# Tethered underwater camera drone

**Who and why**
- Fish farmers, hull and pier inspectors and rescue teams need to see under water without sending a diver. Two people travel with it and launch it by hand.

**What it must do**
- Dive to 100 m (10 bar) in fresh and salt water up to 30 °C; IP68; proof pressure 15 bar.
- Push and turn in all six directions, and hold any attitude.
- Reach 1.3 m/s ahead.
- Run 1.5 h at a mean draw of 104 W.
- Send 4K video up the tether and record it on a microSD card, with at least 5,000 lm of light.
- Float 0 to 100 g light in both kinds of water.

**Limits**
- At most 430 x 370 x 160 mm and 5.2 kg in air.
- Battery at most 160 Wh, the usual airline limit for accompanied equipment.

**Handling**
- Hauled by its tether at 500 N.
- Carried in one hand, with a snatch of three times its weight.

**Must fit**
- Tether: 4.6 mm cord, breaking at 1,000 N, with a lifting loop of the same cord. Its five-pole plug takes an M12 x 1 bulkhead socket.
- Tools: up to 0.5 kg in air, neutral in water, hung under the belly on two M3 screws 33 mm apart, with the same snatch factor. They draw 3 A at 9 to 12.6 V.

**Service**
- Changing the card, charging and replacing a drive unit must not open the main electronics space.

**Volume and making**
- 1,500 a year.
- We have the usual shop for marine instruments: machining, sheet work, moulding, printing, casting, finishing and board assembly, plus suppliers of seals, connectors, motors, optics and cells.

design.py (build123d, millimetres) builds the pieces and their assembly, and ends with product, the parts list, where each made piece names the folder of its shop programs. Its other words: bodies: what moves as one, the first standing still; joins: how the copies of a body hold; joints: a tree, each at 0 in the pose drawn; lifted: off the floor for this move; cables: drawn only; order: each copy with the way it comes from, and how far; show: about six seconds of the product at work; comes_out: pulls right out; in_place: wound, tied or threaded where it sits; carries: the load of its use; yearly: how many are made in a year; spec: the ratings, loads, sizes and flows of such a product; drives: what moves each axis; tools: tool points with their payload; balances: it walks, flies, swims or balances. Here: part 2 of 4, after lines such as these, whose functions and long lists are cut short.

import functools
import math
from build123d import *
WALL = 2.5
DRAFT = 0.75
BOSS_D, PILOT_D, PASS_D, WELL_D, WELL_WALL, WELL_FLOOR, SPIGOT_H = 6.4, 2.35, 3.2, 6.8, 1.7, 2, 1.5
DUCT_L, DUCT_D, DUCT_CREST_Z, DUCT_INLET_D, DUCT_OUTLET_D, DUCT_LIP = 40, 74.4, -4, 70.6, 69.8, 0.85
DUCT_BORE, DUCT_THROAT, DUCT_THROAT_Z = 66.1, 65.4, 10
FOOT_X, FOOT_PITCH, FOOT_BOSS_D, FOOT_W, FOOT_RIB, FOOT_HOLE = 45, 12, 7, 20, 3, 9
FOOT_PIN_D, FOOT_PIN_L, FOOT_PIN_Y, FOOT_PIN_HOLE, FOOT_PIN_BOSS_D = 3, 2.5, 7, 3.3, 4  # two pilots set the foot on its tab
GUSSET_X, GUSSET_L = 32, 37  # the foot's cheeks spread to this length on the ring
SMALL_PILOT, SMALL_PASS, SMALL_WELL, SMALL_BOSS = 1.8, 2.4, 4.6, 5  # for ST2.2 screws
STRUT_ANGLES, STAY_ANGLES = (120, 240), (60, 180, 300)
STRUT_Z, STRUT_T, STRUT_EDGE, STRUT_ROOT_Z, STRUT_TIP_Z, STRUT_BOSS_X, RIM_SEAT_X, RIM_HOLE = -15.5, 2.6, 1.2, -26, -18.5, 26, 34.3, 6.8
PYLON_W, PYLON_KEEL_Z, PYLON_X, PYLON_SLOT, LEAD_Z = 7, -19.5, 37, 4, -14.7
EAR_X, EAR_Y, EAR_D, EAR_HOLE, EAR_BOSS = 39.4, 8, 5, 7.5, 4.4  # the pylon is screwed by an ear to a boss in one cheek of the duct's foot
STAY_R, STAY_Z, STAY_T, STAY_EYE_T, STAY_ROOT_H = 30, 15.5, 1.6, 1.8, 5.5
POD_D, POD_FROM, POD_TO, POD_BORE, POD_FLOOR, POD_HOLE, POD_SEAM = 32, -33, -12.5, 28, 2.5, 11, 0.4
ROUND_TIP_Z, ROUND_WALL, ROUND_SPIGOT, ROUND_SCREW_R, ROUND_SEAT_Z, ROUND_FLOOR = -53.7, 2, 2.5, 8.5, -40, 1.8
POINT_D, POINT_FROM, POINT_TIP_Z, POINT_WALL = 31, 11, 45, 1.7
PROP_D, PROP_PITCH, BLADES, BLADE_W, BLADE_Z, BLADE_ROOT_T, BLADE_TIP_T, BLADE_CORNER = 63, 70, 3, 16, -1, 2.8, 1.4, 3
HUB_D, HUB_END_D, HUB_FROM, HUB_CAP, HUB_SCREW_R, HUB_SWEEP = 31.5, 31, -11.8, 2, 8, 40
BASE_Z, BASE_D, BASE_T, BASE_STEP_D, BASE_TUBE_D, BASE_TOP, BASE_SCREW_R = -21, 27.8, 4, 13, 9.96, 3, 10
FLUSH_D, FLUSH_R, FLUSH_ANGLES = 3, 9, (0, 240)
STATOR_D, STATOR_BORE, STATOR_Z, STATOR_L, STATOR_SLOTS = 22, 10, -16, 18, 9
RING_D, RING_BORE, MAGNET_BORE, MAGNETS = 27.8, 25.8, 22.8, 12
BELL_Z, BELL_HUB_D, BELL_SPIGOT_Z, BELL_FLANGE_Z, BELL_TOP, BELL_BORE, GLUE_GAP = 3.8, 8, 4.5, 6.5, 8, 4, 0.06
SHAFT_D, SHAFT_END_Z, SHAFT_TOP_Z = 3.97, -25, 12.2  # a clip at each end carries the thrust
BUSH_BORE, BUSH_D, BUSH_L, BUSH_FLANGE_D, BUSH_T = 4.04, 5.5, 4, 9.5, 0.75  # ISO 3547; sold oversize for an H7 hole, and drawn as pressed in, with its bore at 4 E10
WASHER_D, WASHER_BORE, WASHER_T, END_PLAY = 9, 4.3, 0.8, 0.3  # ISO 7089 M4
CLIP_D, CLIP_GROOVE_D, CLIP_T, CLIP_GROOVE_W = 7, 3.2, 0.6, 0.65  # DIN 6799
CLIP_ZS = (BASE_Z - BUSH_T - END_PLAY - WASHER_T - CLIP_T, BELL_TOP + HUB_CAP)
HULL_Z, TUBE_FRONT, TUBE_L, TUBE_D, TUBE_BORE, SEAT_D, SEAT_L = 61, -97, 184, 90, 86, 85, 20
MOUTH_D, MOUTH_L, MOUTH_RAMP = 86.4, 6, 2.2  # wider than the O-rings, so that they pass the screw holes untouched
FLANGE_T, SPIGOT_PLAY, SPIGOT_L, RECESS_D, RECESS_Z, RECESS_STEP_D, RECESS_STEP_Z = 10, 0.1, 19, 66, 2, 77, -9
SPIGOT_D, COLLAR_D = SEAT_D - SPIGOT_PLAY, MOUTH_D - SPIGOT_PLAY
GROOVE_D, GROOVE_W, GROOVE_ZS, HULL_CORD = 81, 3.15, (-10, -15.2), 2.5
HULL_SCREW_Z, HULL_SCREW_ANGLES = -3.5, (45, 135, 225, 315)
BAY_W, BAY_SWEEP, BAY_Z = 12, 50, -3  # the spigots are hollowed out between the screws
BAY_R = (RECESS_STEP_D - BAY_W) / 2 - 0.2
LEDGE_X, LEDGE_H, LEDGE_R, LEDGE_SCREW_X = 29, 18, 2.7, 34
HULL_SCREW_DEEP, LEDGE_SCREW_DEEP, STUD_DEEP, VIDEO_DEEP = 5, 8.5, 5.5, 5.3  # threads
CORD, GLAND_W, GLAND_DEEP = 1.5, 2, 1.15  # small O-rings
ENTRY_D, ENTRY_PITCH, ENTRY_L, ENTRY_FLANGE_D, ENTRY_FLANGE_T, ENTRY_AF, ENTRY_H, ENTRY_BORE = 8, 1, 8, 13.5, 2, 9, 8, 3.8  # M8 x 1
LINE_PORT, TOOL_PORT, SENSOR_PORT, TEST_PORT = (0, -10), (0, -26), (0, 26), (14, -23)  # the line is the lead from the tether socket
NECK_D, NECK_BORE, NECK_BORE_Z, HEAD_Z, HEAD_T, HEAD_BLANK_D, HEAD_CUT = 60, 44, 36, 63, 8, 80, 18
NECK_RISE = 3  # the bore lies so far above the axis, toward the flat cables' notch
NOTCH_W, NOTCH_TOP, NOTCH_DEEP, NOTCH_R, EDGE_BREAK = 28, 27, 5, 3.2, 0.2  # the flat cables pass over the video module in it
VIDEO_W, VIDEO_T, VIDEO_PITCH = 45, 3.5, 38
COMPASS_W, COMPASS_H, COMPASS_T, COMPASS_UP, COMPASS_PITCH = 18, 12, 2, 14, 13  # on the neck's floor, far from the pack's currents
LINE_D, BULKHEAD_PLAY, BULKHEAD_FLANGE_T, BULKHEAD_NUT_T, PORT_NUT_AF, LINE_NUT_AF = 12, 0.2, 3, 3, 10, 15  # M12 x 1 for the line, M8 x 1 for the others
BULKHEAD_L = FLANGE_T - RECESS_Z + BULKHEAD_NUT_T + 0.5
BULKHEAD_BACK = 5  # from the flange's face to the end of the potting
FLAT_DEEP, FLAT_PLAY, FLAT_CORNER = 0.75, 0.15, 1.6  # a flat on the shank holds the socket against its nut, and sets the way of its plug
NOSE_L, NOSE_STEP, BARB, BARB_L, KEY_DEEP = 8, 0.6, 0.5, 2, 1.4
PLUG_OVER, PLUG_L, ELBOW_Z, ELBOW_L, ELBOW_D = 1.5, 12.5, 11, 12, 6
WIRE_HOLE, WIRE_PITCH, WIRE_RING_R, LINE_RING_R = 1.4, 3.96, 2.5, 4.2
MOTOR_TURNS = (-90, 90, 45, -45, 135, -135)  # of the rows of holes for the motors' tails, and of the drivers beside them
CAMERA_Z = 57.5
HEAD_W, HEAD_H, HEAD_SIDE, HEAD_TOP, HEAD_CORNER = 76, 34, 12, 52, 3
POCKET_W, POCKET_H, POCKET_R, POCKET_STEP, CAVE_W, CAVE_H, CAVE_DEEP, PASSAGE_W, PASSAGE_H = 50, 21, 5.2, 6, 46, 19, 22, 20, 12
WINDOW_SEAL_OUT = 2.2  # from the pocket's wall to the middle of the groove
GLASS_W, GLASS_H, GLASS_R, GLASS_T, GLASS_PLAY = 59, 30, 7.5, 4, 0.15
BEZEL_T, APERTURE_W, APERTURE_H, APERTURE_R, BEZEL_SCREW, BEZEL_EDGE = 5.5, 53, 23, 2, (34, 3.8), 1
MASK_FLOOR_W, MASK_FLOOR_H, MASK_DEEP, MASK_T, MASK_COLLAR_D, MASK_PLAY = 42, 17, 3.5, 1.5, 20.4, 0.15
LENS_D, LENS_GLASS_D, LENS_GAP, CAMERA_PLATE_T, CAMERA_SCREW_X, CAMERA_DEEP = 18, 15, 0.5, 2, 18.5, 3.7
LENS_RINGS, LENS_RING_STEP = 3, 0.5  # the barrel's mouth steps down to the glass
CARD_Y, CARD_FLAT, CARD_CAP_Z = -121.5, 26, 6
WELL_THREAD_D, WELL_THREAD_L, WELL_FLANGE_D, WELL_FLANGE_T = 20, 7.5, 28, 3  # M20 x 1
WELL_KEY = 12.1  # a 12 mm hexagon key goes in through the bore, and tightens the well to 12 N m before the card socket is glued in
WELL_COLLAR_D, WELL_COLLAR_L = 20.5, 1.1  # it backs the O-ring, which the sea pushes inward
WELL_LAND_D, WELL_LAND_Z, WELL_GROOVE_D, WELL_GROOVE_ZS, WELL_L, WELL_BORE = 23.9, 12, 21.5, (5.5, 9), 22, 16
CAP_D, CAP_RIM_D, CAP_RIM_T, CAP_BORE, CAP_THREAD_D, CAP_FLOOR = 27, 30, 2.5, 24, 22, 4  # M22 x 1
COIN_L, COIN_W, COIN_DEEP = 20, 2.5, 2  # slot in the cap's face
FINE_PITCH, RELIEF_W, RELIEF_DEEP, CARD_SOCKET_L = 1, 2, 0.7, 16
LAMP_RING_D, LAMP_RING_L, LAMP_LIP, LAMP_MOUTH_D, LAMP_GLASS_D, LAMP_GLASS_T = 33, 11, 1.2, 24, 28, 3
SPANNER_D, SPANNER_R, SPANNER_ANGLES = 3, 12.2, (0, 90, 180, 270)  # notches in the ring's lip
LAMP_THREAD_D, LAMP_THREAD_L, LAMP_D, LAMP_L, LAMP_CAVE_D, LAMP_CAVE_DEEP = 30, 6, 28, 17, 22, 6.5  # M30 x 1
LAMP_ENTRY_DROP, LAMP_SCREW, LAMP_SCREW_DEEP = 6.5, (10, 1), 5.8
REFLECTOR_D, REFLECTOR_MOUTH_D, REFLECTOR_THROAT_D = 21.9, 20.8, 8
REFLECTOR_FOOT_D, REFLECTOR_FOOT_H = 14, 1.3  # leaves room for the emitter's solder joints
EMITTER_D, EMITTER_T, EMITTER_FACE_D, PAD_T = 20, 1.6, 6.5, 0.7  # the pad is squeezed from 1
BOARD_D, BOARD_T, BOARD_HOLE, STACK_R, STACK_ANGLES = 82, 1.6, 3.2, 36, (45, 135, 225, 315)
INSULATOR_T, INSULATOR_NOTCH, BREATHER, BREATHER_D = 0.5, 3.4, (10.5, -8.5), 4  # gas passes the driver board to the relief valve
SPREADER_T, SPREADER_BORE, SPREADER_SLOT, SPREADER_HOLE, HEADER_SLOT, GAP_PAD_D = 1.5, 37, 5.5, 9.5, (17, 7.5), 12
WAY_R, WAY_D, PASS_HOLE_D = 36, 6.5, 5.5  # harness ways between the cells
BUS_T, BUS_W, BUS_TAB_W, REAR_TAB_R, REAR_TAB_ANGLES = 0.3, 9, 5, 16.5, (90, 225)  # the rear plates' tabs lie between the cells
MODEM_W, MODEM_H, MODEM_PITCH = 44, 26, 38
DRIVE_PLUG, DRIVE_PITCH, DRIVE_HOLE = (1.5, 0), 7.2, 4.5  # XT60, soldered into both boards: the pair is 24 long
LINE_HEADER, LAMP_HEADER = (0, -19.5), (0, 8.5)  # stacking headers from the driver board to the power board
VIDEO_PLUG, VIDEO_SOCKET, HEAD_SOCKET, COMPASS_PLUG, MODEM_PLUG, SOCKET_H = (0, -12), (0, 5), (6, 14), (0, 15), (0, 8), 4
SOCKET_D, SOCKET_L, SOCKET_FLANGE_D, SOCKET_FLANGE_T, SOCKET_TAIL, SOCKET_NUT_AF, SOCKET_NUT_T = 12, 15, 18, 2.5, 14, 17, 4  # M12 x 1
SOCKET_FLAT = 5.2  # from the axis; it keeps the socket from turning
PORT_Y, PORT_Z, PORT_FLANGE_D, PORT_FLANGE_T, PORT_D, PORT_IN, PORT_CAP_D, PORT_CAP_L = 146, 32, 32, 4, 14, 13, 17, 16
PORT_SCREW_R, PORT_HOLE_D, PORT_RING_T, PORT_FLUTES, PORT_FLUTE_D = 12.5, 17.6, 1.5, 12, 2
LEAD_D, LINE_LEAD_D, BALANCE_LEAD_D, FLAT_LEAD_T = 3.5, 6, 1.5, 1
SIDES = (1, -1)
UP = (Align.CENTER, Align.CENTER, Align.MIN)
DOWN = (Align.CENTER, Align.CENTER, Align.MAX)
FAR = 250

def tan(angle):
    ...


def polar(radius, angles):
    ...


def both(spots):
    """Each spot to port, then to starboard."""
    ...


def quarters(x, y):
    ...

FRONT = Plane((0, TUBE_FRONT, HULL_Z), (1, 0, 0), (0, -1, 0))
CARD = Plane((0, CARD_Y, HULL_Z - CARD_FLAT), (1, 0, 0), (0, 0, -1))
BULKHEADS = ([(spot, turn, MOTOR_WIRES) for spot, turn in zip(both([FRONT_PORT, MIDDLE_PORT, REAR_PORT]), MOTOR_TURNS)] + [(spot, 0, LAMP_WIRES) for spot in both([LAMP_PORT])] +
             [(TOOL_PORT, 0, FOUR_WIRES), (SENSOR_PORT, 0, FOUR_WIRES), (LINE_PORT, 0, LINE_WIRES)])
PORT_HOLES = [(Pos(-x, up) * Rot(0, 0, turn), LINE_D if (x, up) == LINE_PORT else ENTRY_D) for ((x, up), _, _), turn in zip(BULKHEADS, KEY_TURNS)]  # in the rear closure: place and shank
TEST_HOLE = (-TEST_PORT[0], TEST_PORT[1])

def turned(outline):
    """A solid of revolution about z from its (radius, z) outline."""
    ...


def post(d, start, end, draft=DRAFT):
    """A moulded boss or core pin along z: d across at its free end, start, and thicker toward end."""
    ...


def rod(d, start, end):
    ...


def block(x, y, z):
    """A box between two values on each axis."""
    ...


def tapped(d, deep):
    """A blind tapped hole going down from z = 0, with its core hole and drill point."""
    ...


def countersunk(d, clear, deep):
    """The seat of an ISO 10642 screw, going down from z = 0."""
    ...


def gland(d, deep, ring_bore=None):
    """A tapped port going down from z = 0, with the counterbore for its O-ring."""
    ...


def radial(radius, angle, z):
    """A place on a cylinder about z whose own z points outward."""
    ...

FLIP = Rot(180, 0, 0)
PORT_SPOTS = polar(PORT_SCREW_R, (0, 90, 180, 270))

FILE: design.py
def make_tether_socket():
    with BuildPart() as socket:
        add(turned([(0, -SOCKET_TAIL), (5, -SOCKET_TAIL), (6, -SOCKET_FLANGE_T), (SOCKET_FLANGE_D / 2, -SOCKET_FLANGE_T), (SOCKET_FLANGE_D / 2, 0),
                    (SOCKET_D / 2, 0), (SOCKET_D / 2, SOCKET_L - 0.5), (SOCKET_D / 2 - 0.5, SOCKET_L), (4.2, SOCKET_L), (4.2, SOCKET_L - 7), (0, SOCKET_L - 7)]))
        add(block((SOCKET_FLAT, FAR), (-FAR, FAR), (0, FAR)), mode=Mode.SUBTRACT)
        with Locations(*[(x, y, SOCKET_L - 7) for x, y in polar(2.5, (45, 135, 225, 315)) + [(0, 0)]]):
            Cylinder(0.5, 5, align=UP)
    return socket.part


def panel_nut(d, across, thick):
    with BuildPart() as nut:
        with BuildSketch():
            RegularPolygon(across / 2, 6, major_radius=False)
            Circle(d / 2, mode=Mode.SUBTRACT)
        extrude(amount=thick)
    return nut.part


def make_socket_nut():
    return panel_nut(SOCKET_D, SOCKET_NUT_AF, SOCKET_NUT_T)


def make_tool_port():
    """With its blanking cap screwed on. The flange lies inside the shell, which comes off over the cap."""
    body, flange, cap, back = PORT_D / 2, PORT_FLANGE_D / 2, PORT_CAP_D / 2, -WALL - PORT_FLANGE_T
    with BuildPart() as port:
        add(turned([(0, -PORT_IN), (body - 1, -PORT_IN), (body, 1 - PORT_IN), (body, back), (flange, back), (flange, -WALL), (body, -WALL),
                    (body, WALL), (cap, WALL), (cap, WALL + PORT_CAP_L - 1), (cap - 1, WALL + PORT_CAP_L), (0, WALL + PORT_CAP_L)]))
        with Locations(*PORT_SPOTS):
            Hole(3 / 2)
        with Locations((0, 0, WALL)), PolarLocations(cap + PORT_FLUTE_D / 5, PORT_FLUTES):
            Cylinder(PORT_FLUTE_D / 2, PORT_CAP_L, align=UP, mode=Mode.SUBTRACT)
    return port.part


def make_port_ring():
    with BuildPart() as ring:
        with BuildSketch():
            Circle(PORT_FLANGE_D / 2)
            Circle(PORT_HOLE_D / 2, mode=Mode.SUBTRACT)
            with Locations(*PORT_SPOTS):
                Circle(PASS_D / 2, mode=Mode.SUBTRACT)
        extrude(amount=PORT_RING_T)
    return ring.part


# ---------------------------------------------------------------- thruster
def duct_ring():
    end = DUCT_L / 2
    inlet, crest, outlet = (DUCT_INLET_D / 2, -end), (DUCT_D / 2, DUCT_CREST_Z), (DUCT_OUTLET_D / 2, end)
    with BuildPart() as ring:
        with BuildSketch(Plane.XZ) as section:
            with BuildLine():
                TangentArc(crest, inlet, tangent=(0, -1))
                TangentArc(crest, outlet, tangent=(0, 1))
                Polyline(outlet, (DUCT_BORE / 2 - 0.1, end), (DUCT_THROAT / 2, DUCT_THROAT_Z), (DUCT_BORE / 2, -end), inlet)
            make_face()
            fillet([v for v in section.vertices() if abs(v.Y) > end - 0.01], DUCT_LIP)
        revolve(axis=Axis.Z)
    return ring.part


def duct_foot():
    """Two bosses with cross ribs between two gussets, two pilots and the seat of the pylon's ear, all drafted along x."""
    with BuildPart() as foot:
        for side in SIDES:
            for x, long in ((FOOT_X, FOOT_PITCH + FOOT_BOSS_D), (GUSSET_X, GUSSET_L)):
                with BuildSketch(Plane.YZ.offset(x)), Locations((side * (FOOT_W - FOOT_RIB) / 2, 0)):
                    Rectangle(FOOT_RIB + 2 * (FOOT_X - x) * tan(DRAFT), long)
            loft(ruled=True)
        with BuildSketch(Plane.YZ.offset(FOOT_X)):
            with GridLocations(0, FOOT_PITCH, 1, 2):
                Circle(FOOT_BOSS_D / 2)
                Rectangle(FOOT_W - FOOT_RIB, FOOT_RIB)
            Rectangle(FOOT_RIB, FOOT_PITCH)
            with GridLocations(2 * FOOT_PIN_Y, 0, 2, 1):
                Circle(FOOT_PIN_BOSS_D / 2)
        extrude(amount=GUSSET_X - FOOT_X, taper=-DRAFT)
        add([place * post(FOOT_PIN_D - 2 * FOOT_PIN_L * tan(DRAFT), FOOT_PIN_L, 0) for place in FOOT_PINS])
        with BuildSketch(Plane.YZ.offset(EAR_X + EAR_D / 2)), Locations((EAR_Y, POD_TO + EAR_HOLE / 2)):
            Rectangle(EAR_BOSS, EAR_HOLE)
        extrude(amount=GUSSET_X - EAR_X - EAR_D / 2, taper=-DRAFT)
        add(block((0, FAR), (0, FAR), (-FAR, POD_TO)), mode=Mode.SUBTRACT)
        Cylinder(DUCT_BORE / 2 + 1, DUCT_L, mode=Mode.SUBTRACT)
    return foot.part


FOOT_SCREWS = [radial(FOOT_X, 0, side * FOOT_PITCH / 2) for side in SIDES]
FOOT_PINS = [radial(FOOT_X, 0, 0) * Pos(0, side * FOOT_PIN_Y) for side in SIDES]
EAR_SEAT = Pos(EAR_X, EAR_Y, POD_TO) * FLIP
RIM_SCREWS = [radial(RIM_SEAT_X, angle, STRUT_Z) for angle in STRUT_ANGLES]


@functools.cache
def moulded_duct():
    with BuildPart() as duct:
        add(duct_ring())
        add(duct_foot())
        with BuildSketch(Plane.XY.offset(DUCT_THROAT_Z)):
            with PolarLocations(STAY_R + 0.6, len(STAY_ANGLES), STAY_ANGLES[0]):
                SlotCenterToCenter(1.2, SMALL_BOSS + 0.2)
        extrude(amount=STAY_Z - DUCT_THROAT_Z, taper=1)
        add([Pos(x, y) * rod(SMALL_PILOT, DUCT_THROAT_Z, STAY_Z) for x, y in polar(STAY_R, STAY_ANGLES)], mode=Mode.SUBTRACT)
        with BuildSketch(Plane((DUCT_BORE / 2, 0, POD_TO))):
            Rectangle(4 * WALL, PYLON_W + 0.2)
        extrude(amount=-DUCT_L / 2 - POD_TO, taper=-1, mode=Mode.SUBTRACT)
        add([place * rod(PILOT_D, -FOOT_HOLE, 0) for place in FOOT_SCREWS], mode=Mode.SUBTRACT)
        with BuildSketch(*[Plane(place) for place in RIM_SCREWS]):
            SlotCenterPoint((DUCT_L / 4, 0), (0, 0), SMALL_WELL)
        extrude(amount=WALL, mode=Mode.SUBTRACT)
    return duct.part


def make_duct():
    with BuildPart() as duct:
        add(moulded_duct())
        add([place * rod(SMALL_PASS, -WALL, 0) for place in RIM_SCREWS], mode=Mode.SUBTRACT)
        add(EAR_SEAT * rod(SMALL_PILOT, -EAR_HOLE, 0), mode=Mode.SUBTRACT)
    return duct.part


def strut(sections):
    """A vane along x through sections (x, [(half thickness, z), ...])."""
    return Solid.make_loft([Wire.make_polygon([(x, y, z) for y, z in half] + [(x, -y, z) for y, z in half[::-1]]) for x, half in sections], ruled=True)


def bore_at(z):
    return DUCT_BORE / 2 + (DUCT_THROAT - DUCT_BORE) / 2 * (z + DUCT_L / 2) / (DUCT_THROAT_Z + DUCT_L / 2)


ROUND_SCREW = polar(ROUND_SCREW_R, STRUT_ANGLES[:1])[0]


def pylon_ear():
    """It grows from the pylon's flank, outside the duct's ring."""
    inner, outer, near = PYLON_SLOT / 2 + 0.2, PYLON_W / 2 - 0.2, EAR_X - EAR_D / 2
    with BuildPart() as ear:
        with BuildSketch(Plane.XY.offset(STRUT_Z)):
            with BuildLine():
                eye = CenterArc((EAR_X, EAR_Y), EAR_D / 2, -30, 210)
                Polyline(eye @ 1, (near, outer), (DUCT_BORE / 2, outer), (DUCT_BORE / 2, inner), (PYLON_X + 1.5, inner), eye @ 0)
            make_face()
        extrude(amount=POD_TO - STRUT_Z, taper=DRAFT)
        with Locations((EAR_X, EAR_Y)):
            add(rod(SMALL_PASS, STRUT_Z, POD_TO), mode=Mode.SUBTRACT)
    return ear.part


@functools.cache
def moulded_carrier():
    outer, inner, floor = POD_D / 2, POD_BORE / 2, BASE_Z - POD_FLOOR
    root, tip = outer - 1, DUCT_BORE / 2 + 1
    vane = strut([(x, [(STRUT_EDGE / 2, z), (STRUT_T / 2, STRUT_Z), (STRUT_EDGE / 2 + 0.2, POD_TO - 0.4)]) for x, z in ((root, STRUT_ROOT_Z), (tip, STRUT_TIP_Z))])
    with BuildPart() as carrier:
        add([Rot(0, 0, angle) * vane for angle in STRUT_ANGLES] + [radial(0, angle, STRUT_Z) * rod(SMALL_BOSS, STRUT_BOSS_X, tip) for angle in STRUT_ANGLES])
        add(rod(2 * bore_at(STRUT_Z) - 0.08, POD_FROM, 0), mode=Mode.INTERSECT)
        add(turned([(POD_HOLE / 2, BASE_Z), (POD_HOLE / 2, floor), (inner - 0.15, floor), (inner, POD_FROM), (outer - 0.25 - POD_SEAM, POD_FROM),
                    (outer - 0.25, POD_FROM + POD_SEAM), (outer, STRUT_Z), (outer - 0.05, POD_TO), (inner + 0.15, POD_TO), (inner, BASE_Z)]))
        add(strut([(x, [(STRUT_EDGE / 2, z), (PYLON_W / 2 - 0.1, STRUT_Z - 1.8), (PYLON_W / 2, STRUT_Z), (PYLON_W / 2 - 0.08, POD_TO)]) for x, z in ((root, PYLON_KEEL_Z - 2), (PYLON_X, PYLON_KEEL_Z))]))
        add(pylon_ear())
        add(strut([(x, [(PYLON_SLOT / 2 - 0.06, LEAD_Z - PYLON_SLOT / 2), (PYLON_SLOT / 2 + 0.03, POD_TO + 1)]) for x in (inner - 1, PYLON_X + 1)]), mode=Mode.SUBTRACT)
        with Locations(ROUND_SCREW):
            add(post(SMALL_BOSS - 0.4, ROUND_SEAT_Z + ROUND_FLOOR, floor))
            add(rod(SMALL_PILOT, ROUND_SEAT_Z, ROUND_SEAT_Z + 3 * SMALL_PILOT + ROUND_FLOOR), mode=Mode.SUBTRACT)
        add([Pos(x, y) * rod(2.8, floor, BASE_Z) for x, y in polar(BASE_SCREW_R, STAY_ANGLES)], mode=Mode.SUBTRACT)
        add([Pos(x, y) * rod(FLUSH_D, floor, BASE_Z) for x, y in polar(FLUSH_R, FLUSH_ANGLES)], mode=Mode.SUBTRACT)
    return carrier.part


def make_motor_carrier():
    with BuildPart() as carrier:
        add(moulded_carrier())
        add([place * rod(SMALL_PILOT, -RIM_HOLE, 0) for place in RIM_SCREWS], mode=Mode.SUBTRACT)
    return carrier.part


def round_cone_body(inset):
    """The blunt cone, or with an inset the room in it."""
    radius, tip = POD_D / 2 - 0.25 - 1.6 * inset, ROUND_TIP_Z + inset
    top = POD_FROM + (ROUND_SPIGOT if inset else 0)
    with BuildPart() as cone:
        with BuildSketch(Plane.XZ):
            with BuildLine():
                Bezier((0, tip), (0.55 * radius, tip), (0.96 * radius, (tip + top) / 2 - 1), (radius, top))
                Polyline((radius, top), (0, top), (0, tip))
            make_face()
        revolve(axis=Axis.Z)
    return cone.part


def round_cone_room():
    with BuildPart() as room:
        add(round_cone_body(ROUND_WALL))
        with BuildSketch(Plane.XY.offset(ROUND_SEAT_Z + ROUND_FLOOR)):
            with PolarLocations(ROUND_SCREW_R + 3, 1, STRUT_ANGLES[0]):
                SlotCenterToCenter(6, SMALL_WELL + 2.6)
        extrude(amount=ROUND_TIP_Z - ROUND_SEAT_Z - ROUND_FLOOR, taper=-DRAFT, mode=Mode.SUBTRACT)
    return room.part


@functools.cache
def make_round_cone():
    with BuildPart() as cone:
        add(round_cone_body(0))
        add(post(POD_BORE - 0.25, POD_FROM + ROUND_SPIGOT, POD_FROM))
        add(round_cone_room(), mode=Mode.SUBTRACT)
        with Locations(ROUND_SCREW):
            add(post(SMALL_WELL, ROUND_SEAT_Z, ROUND_TIP_Z), mode=Mode.SUBTRACT)
            add(rod(SMALL_PASS, ROUND_SEAT_Z, ROUND_SEAT_Z + ROUND_FLOOR), mode=Mode.SUBTRACT)
    return cone.part


def pointed_cone_body(inset):
    radius, tip = POINT_D / 2 - inset, POINT_TIP_Z - 2 * inset
    length = tip - STAY_Z
    with BuildPart() as cone:
        with BuildSketch(Plane.XZ):
            with BuildLine():
                Bezier((radius, STAY_Z), (0.97 * radius, STAY_Z + 0.42 * length), (0.48 * radius, STAY_Z + 0.8 * length), (0.5, tip))
                Polyline((0.5, tip), (0, tip), (0, POINT_FROM), (radius + (0.1 if inset else -0.1), POINT_FROM), (radius, STAY_Z))
            make_face()
        revolve(axis=Axis.Z)
    return cone.part


@functools.cache
def make_pointed_cone():
    stay = strut([(x, [(STAY_T / 2, STAY_Z), (STAY_T / 2 - 0.2, STAY_Z + high)]) for x, high in ((POINT_D / 2 - POINT_WALL, STAY_ROOT_H), (STAY_R - SMALL_BOSS / 2 + 0.3, STAY_EYE_T - 0.1))])
    with BuildPart() as cone:
        add(pointed_cone_body(0))
        add([Rot(0, 0, angle) * stay for angle in STAY_ANGLES])
        add(pointed_cone_body(POINT_WALL), mode=Mode.SUBTRACT)
        with Locations(*polar(STAY_R, STAY_ANGLES)):
            add(post(SMALL_BOSS, STAY_Z + STAY_EYE_T, STAY_Z))
            add(rod(SMALL_PASS, STAY_Z, STAY_Z + STAY_EYE_T), mode=Mode.SUBTRACT)
    return cone.part


def helix_z(x, y, hand):
    return BLADE_Z + hand * PROP_PITCH * math.atan2(y, x) / math.tau


def blade(hand):
    """A helical blade of lens section along x, trimmed to its outline."""
    root, tip, half = HUB_D / 2 - 4, PROP_D / 2 + 0.5, BLADE_W / 2 + 1.5
    sections = []
    for k in range(5):
        x, thick = root + (tip - root) * k / 4, BLADE_ROOT_T + (BLADE_TIP_T - BLADE_ROOT_T) * k / 4
        faces = [Edge.make_spline([Vector(x, half * u, helix_z(x, half * u, hand) + way * (0.25 + (thick / 2 - 0.25) * (1 - u * u))) for u in (-1, -0.5, 0, 0.5, 1)], parameters=[0, 1, 2, 3, 4]) for way in SIDES]
        sections.append(Wire([faces[0], Edge.make_line(faces[0] @ 1, faces[1] @ 1), faces[1], Edge.make_line(faces[1] @ 0, faces[0] @ 0)]))
    with BuildPart() as solid:
        with BuildSketch() as outline:
            Circle(PROP_D / 2)
            with Locations((PROP_D / 2, 0)):
                Rectangle(PROP_D, BLADE_W, mode=Mode.INTERSECT)
            fillet([v for v in outline.vertices() if v.X > HUB_D / 2 and abs(v.Y) > 1], BLADE_CORNER)
        extrude(amount=DUCT_L / 2, both=True)
        add(Solid.make_loft(sections), mode=Mode.INTERSECT)
    return solid.part


HUB_TOP = BELL_TOP + HUB_CAP
HUB_SCREWS, HUB_FLUSH = polar(HUB_SCREW_R, (0, 180)), polar(HUB_SCREW_R, (90, 270))


def parting_sectors(hand):
    """The mould's parting follows each blade and ramps back between them: start and end angle, start and end height."""
    rise, step = hand * PROP_PITCH * HUB_SWEEP / 360, 360 / BLADES
    return [sector for k in range(BLADES) for sector in ((k * step - HUB_SWEEP, k * step + HUB_SWEEP, BLADE_Z - rise, BLADE_Z + rise),
                                                         (k * step + HUB_SWEEP, (k + 1) * step - HUB_SWEEP, BLADE_Z + rise, BLADE_Z - rise))]


def rail(d, start, end, low, high):
    return Edge.make_spline([(*polar(d / 2, [start + (end - start) * k / 8])[0], low + (high - low) * k / 8) for k in range(9)], parameters=list(range(9)))


def hub(hand):
    """It has draft both ways from the parting."""
    sectors = parting_sectors(hand)
    bottom, top = (Wire([rail(HUB_END_D, start, end, z, z) for start, end, _, _ in sectors]) for z in (HUB_FROM, HUB_TOP))
    return Solid.make_loft([bottom, Wire([rail(HUB_D, *sector) for sector in sectors]), top], ruled=True)


@functools.cache
def propeller(hand):
    with BuildPart() as prop:
        add(hub(hand))
        with PolarLocations(0, BLADES):
            add(blade(hand))
        add(post(RING_D + 0.15, BELL_TOP, HUB_FROM), mode=Mode.SUBTRACT)
        Hole(BELL_HUB_D / 2 + 0.1)
        with Locations(*HUB_SCREWS):
            Hole(1.15)
        with Locations(*HUB_FLUSH):
            Hole(FLUSH_D / 2)
    return prop.part


def make_right_propeller():
    return propeller(1)


def make_left_propeller():
    return propeller(-1)


def motor_base_outline():
    """From the tube's end to the mounting face."""
    tube, flange = BASE_TUBE_D / 2, BASE_D / 2
    return [(tube - 0.3, BASE_TOP), (tube, BASE_TOP - 0.3), (tube, STATOR_Z), (BASE_STEP_D / 2, STATOR_Z), (BASE_STEP_D / 2, BASE_Z + BASE_T),
            (flange - 0.3, BASE_Z + BASE_T), (flange, BASE_Z + BASE_T - 0.3), (flange, BASE_Z + 0.3), (flange - 0.3, BASE_Z)]


def make_motor_base():
    bore = BUSH_D / 2
    with BuildPart() as base:
        add(turned([(bore, BASE_TOP - 0.3), (bore + 0.3, BASE_TOP), *motor_base_outline(), (bore + 0.3, BASE_Z), (bore, BASE_Z + 0.3)]))
        with Locations(*polar(BASE_SCREW_R, STAY_ANGLES)):
            Hole(2.5 / 2)
        with Locations(*polar(FLUSH_R, FLUSH_ANGLES)):
            Hole(FLUSH_D / 2)
    return base.part


def rotor_bell_outline():
    """From the thrust face to the propeller's pilot."""
    hub, spigot, rim = BELL_HUB_D / 2, (RING_BORE - GLUE_GAP) / 2, RING_D / 2
    return [(hub, BELL_Z), (hub, BELL_SPIGOT_Z), (spigot - 0.3, BELL_SPIGOT_Z), (spigot, BELL_SPIGOT_Z + 0.3), (spigot, BELL_FLANGE_Z), (rim, BELL_FLANGE_Z),
            (rim, BELL_TOP - 0.3), (rim - 0.3, BELL_TOP), (hub, BELL_TOP), (hub, HUB_TOP - 0.3), (hub - 0.3, HUB_TOP)]


def make_rotor_bell():
    with BuildPart() as bell:
        add(turned([(BELL_BORE / 2, BELL_Z), *rotor_bell_outline(), (BELL_BORE / 2, HUB_TOP)]))
        with Locations(*HUB_SCREWS):
            Hole(2 / 2)
        with Locations(*HUB_FLUSH):
            Hole(FLUSH_D / 2)
    return bell.part


def make_rotor_shaft():
    with BuildPart() as shaft:
        add(rod(SHAFT_D, SHAFT_END_Z, SHAFT_TOP_Z))
        chamfer(shaft.edges().filter_by(GeomType.CIRCLE), 0.3)
        add([rod(CLIP_D, z, z + CLIP_GROOVE_W) - rod(CLIP_GROOVE_D, z, z + CLIP_GROOVE_W) for z in CLIP_ZS], mode=Mode.SUBTRACT)
    return shaft.part


def make_stator():
    """Laminations and windings, potted in epoxy."""
    with BuildPart() as stator:
        with BuildSketch(Plane.XY.offset(STATOR_Z)):
            Circle(STATOR_D / 2)
            Circle(STATOR_BORE / 2, mode=Mode.SUBTRACT)
            with PolarLocations(STATOR_D / 2, STATOR_SLOTS, 180 / STATOR_SLOTS):
                Rectangle(2.4, 1.4, mode=Mode.SUBTRACT)
        extrude(amount=STATOR_L)
    return stator.part


def make_magnet_ring():
    with BuildPart() as ring:
        with BuildSketch(Plane.XY.offset(HUB_FROM)):
            Circle(RING_BORE / 2)
            Circle(MAGNET_BORE / 2, mode=Mode.SUBTRACT)
            with PolarLocations(RING_BORE / 2, MAGNETS):
                Rectangle(4, 1, mode=Mode.SUBTRACT)
        extrude(amount=STATOR_Z + STATOR_L - HUB_FROM)
        add(rod(RING_D, HUB_FROM, BELL_FLANGE_Z) - rod(RING_BORE, HUB_FROM, BELL_FLANGE_Z))
    return ring.part


def make_bush():
    with BuildPart() as bush:
        add(turned([(BUSH_BORE / 2, BUSH_T), (BUSH_FLANGE_D / 2, BUSH_T), (BUSH_FLANGE_D / 2, 0), (BUSH_D / 2, 0), (BUSH_D / 2, BUSH_T - BUSH_L + 0.5),
                    (BUSH_D / 2 - 0.3, BUSH_T - BUSH_L), (BUSH_BORE / 2, BUSH_T - BUSH_L)]))
    return bush.part


def make_washer():
    with BuildPart() as washer:
        Cylinder(WASHER_D / 2, WASHER_T, align=UP)
        Hole(WASHER_BORE / 2)
    return washer.part


def make_clip():
    with BuildPart() as clip:
        with BuildSketch():
            Circle(CLIP_D / 2)
            Circle(CLIP_GROOVE_D / 2, mode=Mode.SUBTRACT)
            with Locations((CLIP_D / 2, 0)):
                Rectangle(CLIP_D, 0.85 * CLIP_GROOVE_D, mode=Mode.SUBTRACT)
        extrude(amount=CLIP_T)
    return clip.part


# ---------------------------------------------------------------- pressure hull
def tube_bore():
    """One end of the bore, from the mouth at z = 0 inward."""
    return [(MOUTH_D / 2 + 0.3, 0), (MOUTH_D / 2, -0.6), (MOUTH_D / 2, -MOUTH_L), (SEAT_D / 2, -MOUTH_L - MOUTH_RAMP), (SEAT_D / 2, -SEAT_L), (TUBE_BORE / 2, -SEAT_L - MOUTH_RAMP)]


def make_pressure_tube():
    """Its z = 0 is the front end."""
    with BuildPart() as tube:
        add(turned([(TUBE_D / 2, 0), *tube_bore(), *[(r, -TUBE_L - z) for r, z in tube_bore()[::-1]], (TUBE_D / 2, -TUBE_L)]))
        add([radial(TUBE_D / 2, angle, z) * rod(PASS_D, -4, 1) for angle in HULL_SCREW_ANGLES for z in (HULL_SCREW_Z, -TUBE_L - HULL_SCREW_Z)], mode=Mode.SUBTRACT)
    return tube.part


def spigot_outline():
    """From the spigot's end to the flange's outer face."""
    return [(SPIGOT_D / 2 - 0.5, -SPIGOT_L), (SPIGOT_D / 2, 1 - SPIGOT_L), (SPIGOT_D / 2, 0.5 - MOUTH_L - MOUTH_RAMP), (COLLAR_D / 2, 0.3 - MOUTH_L), (COLLAR_D / 2, 0),
            (TUBE_D / 2, 0), (TUBE_D / 2, FLANGE_T - 0.5), (TUBE_D / 2 - 0.5, FLANGE_T)]


LEDGE_SCREWS = [Pos(x, LEDGE_H, FLANGE_T / 2) * Rot(-90, 0, 0) for x, in both([(LEDGE_SCREW_X,)])]


def closure(inner, outer):
    """What both closures share: the spigot with two grooves, its bays and screw holes, and the ledges for the frame."""
    with BuildPart() as part:
        add(turned([*inner, *spigot_outline(), *outer]))
        add([rod(TUBE_D, z - GROOVE_W / 2, z + GROOVE_W / 2) - rod(GROOVE_D, z - GROOVE_W / 2, z + GROOVE_W / 2) for z in GROOVE_ZS], mode=Mode.SUBTRACT)
        with BuildSketch(Plane.XY.offset(BAY_Z)), PolarLocations(0, len(HULL_SCREW_ANGLES)):
            SlotArc(Edge.make_circle(BAY_R, start_angle=-BAY_SWEEP / 2, end_angle=BAY_SWEEP / 2), BAY_W)
        extrude(amount=-SPIGOT_L, mode=Mode.SUBTRACT)
        add([radial(COLLAR_D / 2, angle, HULL_SCREW_Z) * tapped(3, HULL_SCREW_DEEP) for angle in HULL_SCREW_ANGLES], mode=Mode.SUBTRACT)
        with BuildSketch(Plane.XZ.offset(-LEDGE_H)):
            with Locations(*both([(LEDGE_X + FLANGE_T, FLANGE_T)])):
                RectangleRounded(2 * FLANGE_T, 2 * FLANGE_T, LEDGE_R)
        extrude(amount=-TUBE_D / 2, mode=Mode.SUBTRACT)
        add([place * tapped(4, LEDGE_SCREW_DEEP) for place in LEDGE_SCREWS], mode=Mode.SUBTRACT)
    return part.part


def rear_recess():
    return [(RECESS_D / 2 + 0.3, -SPIGOT_L), (RECESS_D / 2, 0.3 - SPIGOT_L), (RECESS_D / 2, RECESS_Z), (0, RECESS_Z)]

def port_hole(d):
    """The hole for a shank d across, with its flat toward x."""
    with BuildSketch() as hole:
        Circle((d + BULKHEAD_PLAY) / 2)
        with Locations((d / 2 - FLAT_DEEP + FLAT_PLAY, 0)):
            Rectangle(d, 2 * d, align=(Align.MIN, Align.CENTER), mode=Mode.SUBTRACT)
        fillet([v for v in hole.vertices() if v.X > 0], FLAT_CORNER)
    return hole.sketch


def make_rear_closure():
    """The recess's floor is the seat of the sockets' O-rings: it is faced in one pass to Ra 0.8, and the holes' edges are broken."""
    holes = [place * port_hole(d) for place, d in PORT_HOLES]
    with BuildPart() as part:
        add(closure(rear_recess()[::-1], [(0, FLANGE_T)]))
        with BuildSketch():
            add(holes)
        extrude(amount=FLANGE_T, mode=Mode.SUBTRACT)
        floors = [face for face in part.faces().filter_by(Plane.XY) if len(face.inner_wires()) == len(holes)]
        chamfer([edge for floor in floors for wire in floor.inner_wires() for edge in wire.edges()], EDGE_BREAK)
        with Locations((*TEST_HOLE, FLANGE_T)):
            add(gland(ENTRY_D, FLANGE_T), mode=Mode.SUBTRACT)
        add([Pos(x, y, -SPIGOT_L) * FLIP * tapped(3, STUD_DEEP) for x, y in polar(STACK_R, STACK_ANGLES)], mode=Mode.SUBTRACT)
    return part.part


def front_recess():
    return [(RECESS_STEP_D / 2, -SPIGOT_L), (RECESS_STEP_D / 2, RECESS_STEP_Z), (RECESS_D / 2, RECESS_STEP_Z), (RECESS_D / 2, RECESS_Z), (0, RECESS_Z)]


COMPASS_SCREWS = both([(COMPASS_PITCH / 2, COMPASS_UP)])


def head_outline():
    """The eight-sided face that the bezel covers."""
    corners = [(HEAD_W / 2, HEAD_SIDE / 2), (HEAD_TOP / 2, HEAD_H / 2), (-HEAD_TOP / 2, HEAD_H / 2), (-HEAD_W / 2, HEAD_SIDE / 2)]
    with BuildSketch() as outline:
        Polygon(*corners, *[(-x, -y) for x, y in corners], align=None)
        fillet(outline.vertices(), HEAD_CORNER)
    return outline.sketch


def window_seal_line(out=0):
    """Width, height and corner radius of the window's groove."""
    grow = WINDOW_SEAL_OUT + out
    return POCKET_W + 2 * grow, POCKET_H + 2 * grow, POCKET_R + grow


def make_front_closure():
    face = Plane((0, CAMERA_Z - HULL_Z, HEAD_Z))
    neck, blank = NECK_D / 2, HEAD_BLANK_D / 2
    card = FRONT.location.inverse() * CARD.location
    with BuildPart() as part:
        add(closure(front_recess()[::-1], [(neck, FLANGE_T), (neck, HEAD_Z - HEAD_T), (blank, HEAD_Z - HEAD_T), (blank, HEAD_Z), (0, HEAD_Z)]))
        with Locations((0, NECK_RISE, RECESS_Z)):
            Cylinder(NECK_BORE / 2, NECK_BORE_Z - RECESS_Z, align=UP, mode=Mode.SUBTRACT)
        with BuildSketch(Plane.XY.offset(RECESS_Z)), Locations((0, NOTCH_TOP / 2)):
            RectangleRounded(NOTCH_W, NOTCH_TOP, NOTCH_R)
        extrude(amount=NOTCH_DEEP, mode=Mode.SUBTRACT)
        chamfer(min(part.faces().filter_by(Plane.XY), key=lambda floor: abs(floor.center().Z - RECESS_Z)).inner_wires()[0].edges(), EDGE_BREAK)
        with BuildSketch(face):
            Circle(TUBE_D)
            add(head_outline(), mode=Mode.SUBTRACT)
        extrude(amount=-HEAD_CUT, mode=Mode.SUBTRACT)
        for sizes, deep in (((POCKET_W, POCKET_H, POCKET_R), POCKET_STEP), ((CAVE_W, CAVE_H, POCKET_R), CAVE_DEEP), ((PASSAGE_W, PASSAGE_H, POCKET_R), HEAD_Z - NECK_BORE_Z)):
            with BuildSketch(face):
                RectangleRounded(*sizes)
            extrude(amount=-deep, mode=Mode.SUBTRACT)
        with BuildSketch(face):
            RectangleRounded(*window_seal_line(GLAND_W / 2))
            RectangleRounded(*window_seal_line(-GLAND_W / 2), mode=Mode.SUBTRACT)
        extrude(amount=-GLAND_DEEP, mode=Mode.SUBTRACT)
        add([face * Pos(x, y) * rod(2.5, -HEAD_T, 0) for x, y in quarters(*BEZEL_SCREW)], mode=Mode.SUBTRACT)
        add([face * Pos(x, 0, -CAVE_DEEP) * tapped(2, CAMERA_DEEP) for x, in both([(CAMERA_SCREW_X,)])], mode=Mode.SUBTRACT)
        add(block((-neck, neck), (-CARD_FLAT, -TUBE_D), (FLANGE_T, HEAD_Z - HEAD_CUT)), mode=Mode.SUBTRACT)
        add(card * gland(WELL_THREAD_D, CARD_FLAT - NECK_BORE / 4, WELL_COLLAR_D), mode=Mode.SUBTRACT)
        add([Pos(x, y, NECK_BORE_Z) * FLIP * tapped(2, CAMERA_DEEP) for x, y in COMPASS_SCREWS], mode=Mode.SUBTRACT)
        add([Pos(x, y, RECESS_Z) * FLIP * tapped(2.5, VIDEO_DEEP) for x, y in quarters(VIDEO_PITCH / 2, VIDEO_PITCH / 2)], mode=Mode.SUBTRACT)
    return part.part


def make_bezel():
    with BuildPart() as bezel:
        extrude(head_outline(), BEZEL_T)
        chamfer(bezel.edges().group_by(Axis.Z)[-1], BEZEL_EDGE)
        with BuildSketch():
            RectangleRounded(GLASS_W + 2 * GLASS_PLAY, GLASS_H + 2 * GLASS_PLAY, GLASS_R + GLASS_PLAY)
        extrude(amount=GLASS_T, mode=Mode.SUBTRACT)
        with BuildSketch():
            RectangleRounded(APERTURE_W, APERTURE_H, APERTURE_R)
        extrude(amount=BEZEL_T, mode=Mode.SUBTRACT)
        with Locations(*[(x, y, BEZEL_T) for x, y in quarters(*BEZEL_SCREW)]):
            add(countersunk(2.5, 2.7, BEZEL_T), mode=Mode.SUBTRACT)
    return bezel.part


def make_window():
    with BuildPart() as glass:
        with BuildSketch():
            RectangleRounded(GLASS_W, GLASS_H, GLASS_R)
        extrude(amount=GLASS_T)
    return glass.part


def make_window_seal():
    wide = window_seal_line()[0]
    with BuildPart() as seal:
        with BuildSketch(mode=Mode.PRIVATE) as line:
            RectangleRounded(*window_seal_line())
        with BuildSketch(Plane((wide / 2, 0, 0), z_dir=(0, 1, 0))):
            Circle(CORD / 2)
        sweep(path=line.wire())
    return seal.part


def make_lens_mask():
    """A black tray round the lens. Its z = 0 is the rim, just behind the glass."""
    wide, high = POCKET_W - 0.2, POCKET_H - 0.2
    with BuildPart() as mask:
        with BuildSketch():
            RectangleRounded(wide, high, POCKET_R)
        extrude(amount=MASK_PLAY - POCKET_STEP, taper=1)
        for z, sizes in ((0, (wide - 2, high - 2, POCKET_R - 1)), (-MASK_DEEP, (MASK_FLOOR_W, MASK_FLOOR_H, 2))):
            with BuildSketch(Plane.XY.offset(z)):
                RectangleRounded(*sizes)
        loft(ruled=True, mode=Mode.SUBTRACT)
        with BuildSketch(Plane.XY.offset(-POCKET_STEP)):
            RectangleRounded(CAVE_W, CAVE_H - 1, POCKET_R - 1)
        extrude(amount=POCKET_STEP - MASK_DEEP - MASK_T, mode=Mode.SUBTRACT)
        add(post(MASK_COLLAR_D, -LENS_GAP, -MASK_DEEP - MASK_T))
        add(post(LENS_D + 0.2, -POCKET_STEP, 0, 0.5), mode=Mode.SUBTRACT)
    return mask.part


def make_camera():
    """Sensor plate and lens barrel. Its z = 0 is the plate's back."""
    front = CAVE_DEEP - LENS_GAP
    rings = [(LENS_D / 2 - (k + edge) * LENS_RING_STEP, front - k * LENS_RING_STEP) for k in range(LENS_RINGS) for edge in (0, 1)]
    with BuildPart() as camera:
        with BuildSketch():
            RectangleRounded(CAVE_W - 0.4, CAVE_H - 0.4, POCKET_R)
            with Locations(*both([(CAMERA_SCREW_X, 0)])):
                Circle(1.1, mode=Mode.SUBTRACT)
        extrude(amount=CAMERA_PLATE_T)
        Box(LENS_D + 4, LENS_D, CAVE_DEEP / 2, align=UP)
        add(turned([(0, 0), (LENS_D / 2, 0), *rings, (LENS_GLASS_D / 2, front - 4), (0, front - 4)]))
    return camera.part


def make_camera_lens():
    front = CAVE_DEEP - LENS_GAP
    with BuildPart() as lens:
        with BuildSketch(Plane.XZ):
            with BuildLine():
                TangentArc((0, front), (LENS_GLASS_D / 2, front - 2.5), tangent=(1, 0))
                Polyline((LENS_GLASS_D / 2, front - 2.5), (LENS_GLASS_D / 2, front - 4), (0, front - 4), (0, front))
            make_face()
        revolve(axis=Axis.Z)
    return lens.part


def make_video_module():
    """Heat spreader, board, processor, and the sockets for control board, camera and card."""
    with BuildPart() as module:
        with BuildSketch():
            RectangleRounded(VIDEO_W, VIDEO_W, 3.5)
            with GridLocations(VIDEO_PITCH, VIDEO_PITCH, 2, 2):
                Circle(1.35, mode=Mode.SUBTRACT)
        extrude(amount=VIDEO_T)
        with Locations((0, -9, VIDEO_T)):
            Box(16, 16, 1.5, align=UP)
        with Locations((*VIDEO_SOCKET, VIDEO_T)):
            Box(14, 4.5, SOCKET_H, align=UP)
        with Locations(*both([(*HEAD_SOCKET, VIDEO_T)])):
            Box(10, 4.5, SOCKET_H, align=UP)
    return module.part


def make_compass():
    with BuildPart() as compass:
        with BuildSketch():
            RectangleRounded(COMPASS_W, COMPASS_H, 2)
            with GridLocations(COMPASS_PITCH, 0, 2, 1):
                Circle(1.1, mode=Mode.SUBTRACT)
        extrude(amount=COMPASS_T)
    return compass.part


def card_well_outline():
    """From the thread that goes into the closure to the one that takes the cap."""
    inner, flange, land, outer = WELL_THREAD_D / 2, WELL_FLANGE_D / 2, WELL_LAND_D / 2, CAP_THREAD_D / 2
    return [(inner - RELIEF_DEEP, -WELL_THREAD_L), (inner, RELIEF_DEEP - WELL_THREAD_L), (inner, -WELL_COLLAR_L), (WELL_COLLAR_D / 2, -WELL_COLLAR_L), (WELL_COLLAR_D / 2, 0),
            (flange, 0), (flange, WELL_FLANGE_T), (land, WELL_FLANGE_T), (land, WELL_LAND_Z - 0.8), (land - 0.3, WELL_LAND_Z), (outer, WELL_LAND_Z), (outer, WELL_L - RELIEF_DEEP), (outer - RELIEF_DEEP, WELL_L)]


def card_well_grooves():
    """Root diameter, start and width."""
    return [(WELL_THREAD_D - 2 * RELIEF_DEEP, -WELL_COLLAR_L - RELIEF_W, RELIEF_W), (CAP_THREAD_D - 2 * RELIEF_DEEP, WELL_LAND_Z, RELIEF_W)] + [(WELL_GROOVE_D, z - GLAND_W / 2, GLAND_W) for z in WELL_GROOVE_ZS]


def make_card_well():
    with BuildPart() as well:
        add(turned([(0, -WELL_THREAD_L), *card_well_outline(), (WELL_BORE / 2, WELL_L), (WELL_BORE / 2, WELL_L - CARD_SOCKET_L), (0, WELL_L - CARD_SOCKET_L)]))
        add([rod(CAP_D, z, z + wide) - rod(d, z, z + wide) for d, z, wide in card_well_grooves()], mode=Mode.SUBTRACT)
        with BuildSketch():
            RegularPolygon(WELL_KEY / 2, 6, major_radius=False)
        extrude(amount=WELL_L, both=True, mode=Mode.SUBTRACT)
    return well.part


CAP_END = HULL_Z - CARD_FLAT - CARD_CAP_Z


def card_cap_outline():
    """From the mouth to the rim's face."""
    return [(CAP_D / 2 - 0.3, WELL_FLANGE_T), (CAP_D / 2, WELL_FLANGE_T + 0.3), (CAP_D / 2, CAP_END - CAP_RIM_T), (CAP_RIM_D / 2 - 0.3, CAP_END - CAP_RIM_T), (CAP_RIM_D / 2, CAP_END - CAP_RIM_T + 0.3),
            (CAP_RIM_D / 2, CAP_END - 0.5), (CAP_RIM_D / 2 - 0.5, CAP_END)]


def card_cap_bore(thread):
    return [(CAP_BORE / 2 + 0.3, WELL_FLANGE_T), (CAP_BORE / 2, WELL_FLANGE_T + 0.8), (CAP_BORE / 2, WELL_LAND_Z + 0.5), (thread / 2, WELL_LAND_Z + 0.5), (thread / 2, CAP_END - CAP_FLOOR), (0, CAP_END - CAP_FLOOR)]


def make_card_cap():
    with BuildPart() as cap:
        add(turned([*card_cap_bore(CAP_THREAD_D)[::-1], *card_cap_outline(), (0, CAP_END)]))
        add(rod(CAP_THREAD_D + 0.4, CAP_END - CAP_FLOOR - RELIEF_W, CAP_END - CAP_FLOOR), mode=Mode.SUBTRACT)
        with BuildSketch(Plane.XY.offset(CAP_END)):
            SlotOverall(COIN_L, COIN_W)
        extrude(amount=-COIN_DEEP, mode=Mode.SUBTRACT)
    return cap.part


def make_card_socket():
    """A round cartridge with the slot for a microSD card, 11 x 1."""
    with BuildPart() as socket:
        Cylinder(WELL_BORE / 2 - 0.03, CARD_SOCKET_L, align=DOWN)
        Box(11.3, 1.1, 13, align=DOWN, mode=Mode.SUBTRACT)
    return socket.part


def port_fitting(bore):
    with BuildPart() as fitting:
        add(turned([(0, -ENTRY_L), (ENTRY_D / 2 - 0.5, -ENTRY_L), (ENTRY_D / 2, 0.5 - ENTRY_L), (ENTRY_D / 2, 0), (ENTRY_FLANGE_D / 2, 0), (ENTRY_FLANGE_D / 2, ENTRY_FLANGE_T), (0, ENTRY_FLANGE_T)]))
        with BuildSketch():
            RegularPolygon(ENTRY_AF / 2, 6, major_radius=False)
        extrude(amount=ENTRY_H)
        add(bore, mode=Mode.SUBTRACT)
    return fitting.part


def make_cable_entry():
    """The lead is potted in its bore with epoxy."""
    return port_fitting(rod(ENTRY_BORE, -ENTRY_L, ENTRY_H))


def make_test_plug():
    """It takes the vacuum pump's nozzle, and its poppet lets gas out of the hull."""
    return port_fitting(rod(4, ENTRY_H - 2, ENTRY_H))


def nose_outline(d):
    """What a plug snaps onto, from the end of the thread outward."""
    nose = d / 2 - NOSE_STEP
    return [(nose - BARB, 0), (nose - BARB, BARB_L), (nose, BARB_L), (nose, NOSE_L - 2 * BARB), (nose - BARB, NOSE_L), (0, NOSE_L)]


def beyond_flat(x, start):
    return block((x, FAR), (-FAR, FAR), (start, FAR))


def bulkhead(d, end):
    """Its z = 0 is the face of the flange, which carries the O-ring, and its flat faces x; end: the outline beyond the thread."""
    shank, body = d / 2, d / 2 + PLUG_OVER
    flange = shank + (ENTRY_FLANGE_D - ENTRY_D) / 2
    with BuildPart() as socket:
        add(turned([(0, -BULKHEAD_BACK), (body, -BULKHEAD_BACK), (body, -BULKHEAD_FLANGE_T), (flange, -BULKHEAD_FLANGE_T), (flange, 0), (shank + GLAND_W, 0), (shank + GLAND_W, -GLAND_DEEP),
                    (shank, -GLAND_DEEP), (shank, BULKHEAD_L - 0.5), (shank - 0.5, BULKHEAD_L), *[(r, BULKHEAD_L + z) for r, z in end]]))
        add(beyond_flat(shank - FLAT_DEEP, 0), mode=Mode.SUBTRACT)
    return socket.part


def make_hull_socket(d):
    with BuildPart() as socket:
        add(bulkhead(d, nose_outline(d)))
        add(beyond_flat(d / 2 - KEY_DEEP, BULKHEAD_L), mode=Mode.SUBTRACT)
    return socket.part


def make_depth_sensor():
    return bulkhead(ENTRY_D, [(1.5, 0), (1.5, -2), (0, -2)])


def plug_cup(d):
    """The room for a socket's nose."""
    return turned([(0, 0), *nose_outline(d)]) - beyond_flat(d / 2 - KEY_DEEP, 0)


def plug_length(lead_d):
    return PLUG_L + 2 * (lead_d - LEAD_D)


def make_straight_plug(d, lead_d):
    """Its z = 0 is the mouth."""
    cup, end = d / 2 + PLUG_OVER, plug_length(lead_d)
    with BuildPart() as plug:
        add(turned([(0, 0), (cup, 0), (cup, NOSE_L + BARB_L), (lead_d / 2 + 1, end), (0, end)]))
        add(plug_cup(d), mode=Mode.SUBTRACT)
    return plug.part


def make_motor_plug():
    """An elbow, whose lead leaves along x, on the side of its key."""
    cup, end = ENTRY_D / 2 + PLUG_OVER, ELBOW_Z + ELBOW_D / 2 + 0.5
    with BuildPart() as plug:
        add(turned([(0, 0), (cup, 0), (cup, end - 0.4), (cup - 0.4, end), (0, end)]))
        add(plug_cup(ENTRY_D), mode=Mode.SUBTRACT)
        add(radial(0, 0, ELBOW_Z) * rod(ELBOW_D, 0, ELBOW_L))
    return plug.part


# ---------------------------------------------------------------- lamps
def lamp_housing_outline():
    """From the glass's seat at z = 0 backward."""
    thread, body = LAMP_THREAD_D / 2, LAMP_D / 2
    return [(thread - RELIEF_DEEP, 0), (thread, -RELIEF_DEEP), (thread, 1 - LAMP_THREAD_L), (body, -LAMP_THREAD_L), (body, 0.3 - LAMP_L), (body - 0.3, -LAMP_L)]


def lamp_housing_bore():
    cave = LAMP_CAVE_D / 2
    return [(cave + GLAND_W, 0), (cave + GLAND_W, -GLAND_DEEP), (cave, -GLAND_DEEP), (cave, -LAMP_CAVE_DEEP), (0, -LAMP_CAVE_DEEP)]


def make_lamp_housing():
    with BuildPart() as housing:
        add(turned([*lamp_housing_bore()[::-1], *lamp_housing_outline(), (0, -LAMP_L)]))
        add(Pos(0, -LAMP_ENTRY_DROP, -LAMP_L) * FLIP * gland(ENTRY_D, LAMP_L - LAMP_CAVE_DEEP), mode=Mode.SUBTRACT)
        add([Pos(x, y, -LAMP_L) * FLIP * tapped(3, LAMP_SCREW_DEEP) for x, y in both([LAMP_SCREW])], mode=Mode.SUBTRACT)
    return housing.part


def lamp_ring_outline():
    """From the open back to the face at z = 0."""
    return [(LAMP_RING_D / 2 - 0.3, -LAMP_RING_L), (LAMP_RING_D / 2, 0.3 - LAMP_RING_L), (LAMP_RING_D / 2, -0.5), (LAMP_RING_D / 2 - 0.5, 0)]


def lamp_ring_bore(thread):
    seat = LAMP_GLASS_D / 2 + 0.1
    return [(thread / 2, -LAMP_RING_L), (thread / 2, -LAMP_LIP - 1), (seat, -LAMP_LIP - 1), (seat, -LAMP_LIP), (LAMP_MOUTH_D / 2, -LAMP_LIP), (LAMP_MOUTH_D / 2, 0)]


def make_lamp_ring():
    with BuildPart() as ring:
        add(turned([*lamp_ring_bore(LAMP_THREAD_D)[::-1], *lamp_ring_outline()]))
        add(rod(LAMP_THREAD_D + 0.4, -LAMP_LIP - 1 - RELIEF_W, -LAMP_LIP - 1), mode=Mode.SUBTRACT)
        with BuildSketch(), PolarLocations(SPANNER_R - SPANNER_D / 2, len(SPANNER_ANGLES), SPANNER_ANGLES[0]):
            SlotCenterToCenter(SPANNER_D, SPANNER_D)
        extrude(amount=-LAMP_LIP, mode=Mode.SUBTRACT)
    return ring.part


REFLECTOR_L = LAMP_CAVE_DEEP - PAD_T - EMITTER_T


def reflector_bore():
    return [(REFLECTOR_MOUTH_D / 2, 0), (REFLECTOR_THROAT_D / 2, 0.5 - REFLECTOR_L), (REFLECTOR_THROAT_D / 2, -REFLECTOR_L)]


def make_reflector():
    with BuildPart() as reflector:
        add(turned([*reflector_bore(), (REFLECTOR_FOOT_D / 2, -REFLECTOR_L), (REFLECTOR_FOOT_D / 2, REFLECTOR_FOOT_H - REFLECTOR_L),
                    (REFLECTOR_D / 2, REFLECTOR_FOOT_H - REFLECTOR_L), (REFLECTOR_D / 2, 0)]))
    return reflector.part


def make_emitter():
    with BuildPart() as emitter:
        Cylinder(EMITTER_D / 2, EMITTER_T, align=UP)
        Cylinder(EMITTER_FACE_D / 2, EMITTER_T + 1, align=UP)
        with Locations((0, -EMITTER_D / 2)):
            Hole(LEAD_D)
    return emitter.part


def make_thermal_pad():
    with BuildPart() as pad:
        with BuildSketch():
            Circle(EMITTER_D / 2)
            with Locations((0, -LAMP_ENTRY_DROP)):
                Circle(PASS_HOLE_D / 2, mode=Mode.SUBTRACT)
        extrude(amount=PAD_T)
    return pad.part


def make_lamp_glass():
    with BuildPart() as glass:
        Cylinder(LAMP_GLASS_D / 2, LAMP_GLASS_T, align=UP)
    return glass.part


# ---------------------------------------------------------------- boards and pack
def round_board(holes=(), notches=()):
    """A disc on the stack's four standoffs, with more holes (diameter, spots) and notches at the harness ways."""
    with BuildPart() as board:
        with BuildSketch():
            Circle(BOARD_D / 2)
            for d, centres in [(BOARD_HOLE, polar(STACK_R, STACK_ANGLES)), *holes]:
                with Locations(*centres):
                    Circle(d / 2, mode=Mode.SUBTRACT)
            for angle in notches:
                with PolarLocations(WAY_R + WAY_D, 1, angle):
                    SlotCenterToCenter(2 * WAY_D, WAY_D, mode=Mode.SUBTRACT)
        extrude(amount=BOARD_T)
    return board.part


SIGNAL_WAY, SUPPLY_WAY, PLUS_WAY, BALANCE_WAY = 90, 180, 0, 270
WAYS = {angle: polar(WAY_R, [angle])[0] for angle in (SIGNAL_WAY, SUPPLY_WAY, PLUS_WAY, BALANCE_WAY)}
MINUS_TAB, LINK_TAB = polar(REAR_TAB_R, REAR_TAB_ANGLES)
HOLDER_SCREWS = both([(MODEM_PITCH / 2, 0)])


def make_heat_spreader():
    """Its window and slots clear the tails and all pins that come through the driver board."""
    with BuildPart() as spreader:
        with BuildSketch() as plate:
            Circle(BOARD_D / 2)
            Circle(SPREADER_BORE / 2, mode=Mode.SUBTRACT)
            for spot, turn, wires in BULKHEADS[2:len(MOTOR_TURNS)]:
                row = [(Pos(spot) * Rot(0, 0, turn) * Pos(wire)).position for wire in wires]
                SlotCenterPoint(min(row, key=lambda at: at.length), max(row, key=lambda at: at.length), SPREADER_SLOT, mode=Mode.SUBTRACT)
            for spot in (TOOL_PORT, SENSOR_PORT):
                SlotCenterPoint(Vector(spot) / 2, spot, SPREADER_HOLE, mode=Mode.SUBTRACT)
            with Locations(LINE_HEADER):
                RectangleRounded(*HEADER_SLOT, 2, mode=Mode.SUBTRACT)
            with PolarLocations(STACK_R, len(STACK_ANGLES), STACK_ANGLES[0]):
                Circle(INSULATOR_NOTCH / 2, mode=Mode.SUBTRACT)
        extrude(amount=SPREADER_T)
    return spreader.part


def make_gap_pad():
    with BuildPart() as pad:
        Cylinder(GAP_PAD_D / 2, INSULATOR_T, align=UP)
    return pad.part


def make_insulator():
    """It keeps the driver board's copper off the heat spreader, and sets the thickness of the gap pads."""
    with BuildPart() as ring:
        with BuildSketch():
            Circle(BOARD_D / 2)
            Circle(RECESS_D / 2, mode=Mode.SUBTRACT)
            with PolarLocations(STACK_R - INSULATOR_NOTCH, len(STACK_ANGLES), STACK_ANGLES[0]):
                SlotCenterToCenter(2 * INSULATOR_NOTCH, INSULATOR_NOTCH, mode=Mode.SUBTRACT)
        extrude(amount=INSULATOR_T)
    return ring.part


def make_driver_board():
    wires = [(Pos(spot) * Rot(0, 0, turn) * Pos(wire)).position for spot, turn, pattern in BULKHEADS for wire in pattern]
    poles = [(DRIVE_PLUG[0] + side * DRIVE_PITCH / 2, DRIVE_PLUG[1]) for side in SIDES]
    return round_board([(BREATHER_D, both([BREATHER])), (WIRE_HOLE, wires), (DRIVE_HOLE, poles)])


def make_power_board():
    return round_board(notches=[SIGNAL_WAY])


def make_control_board():
    return round_board()
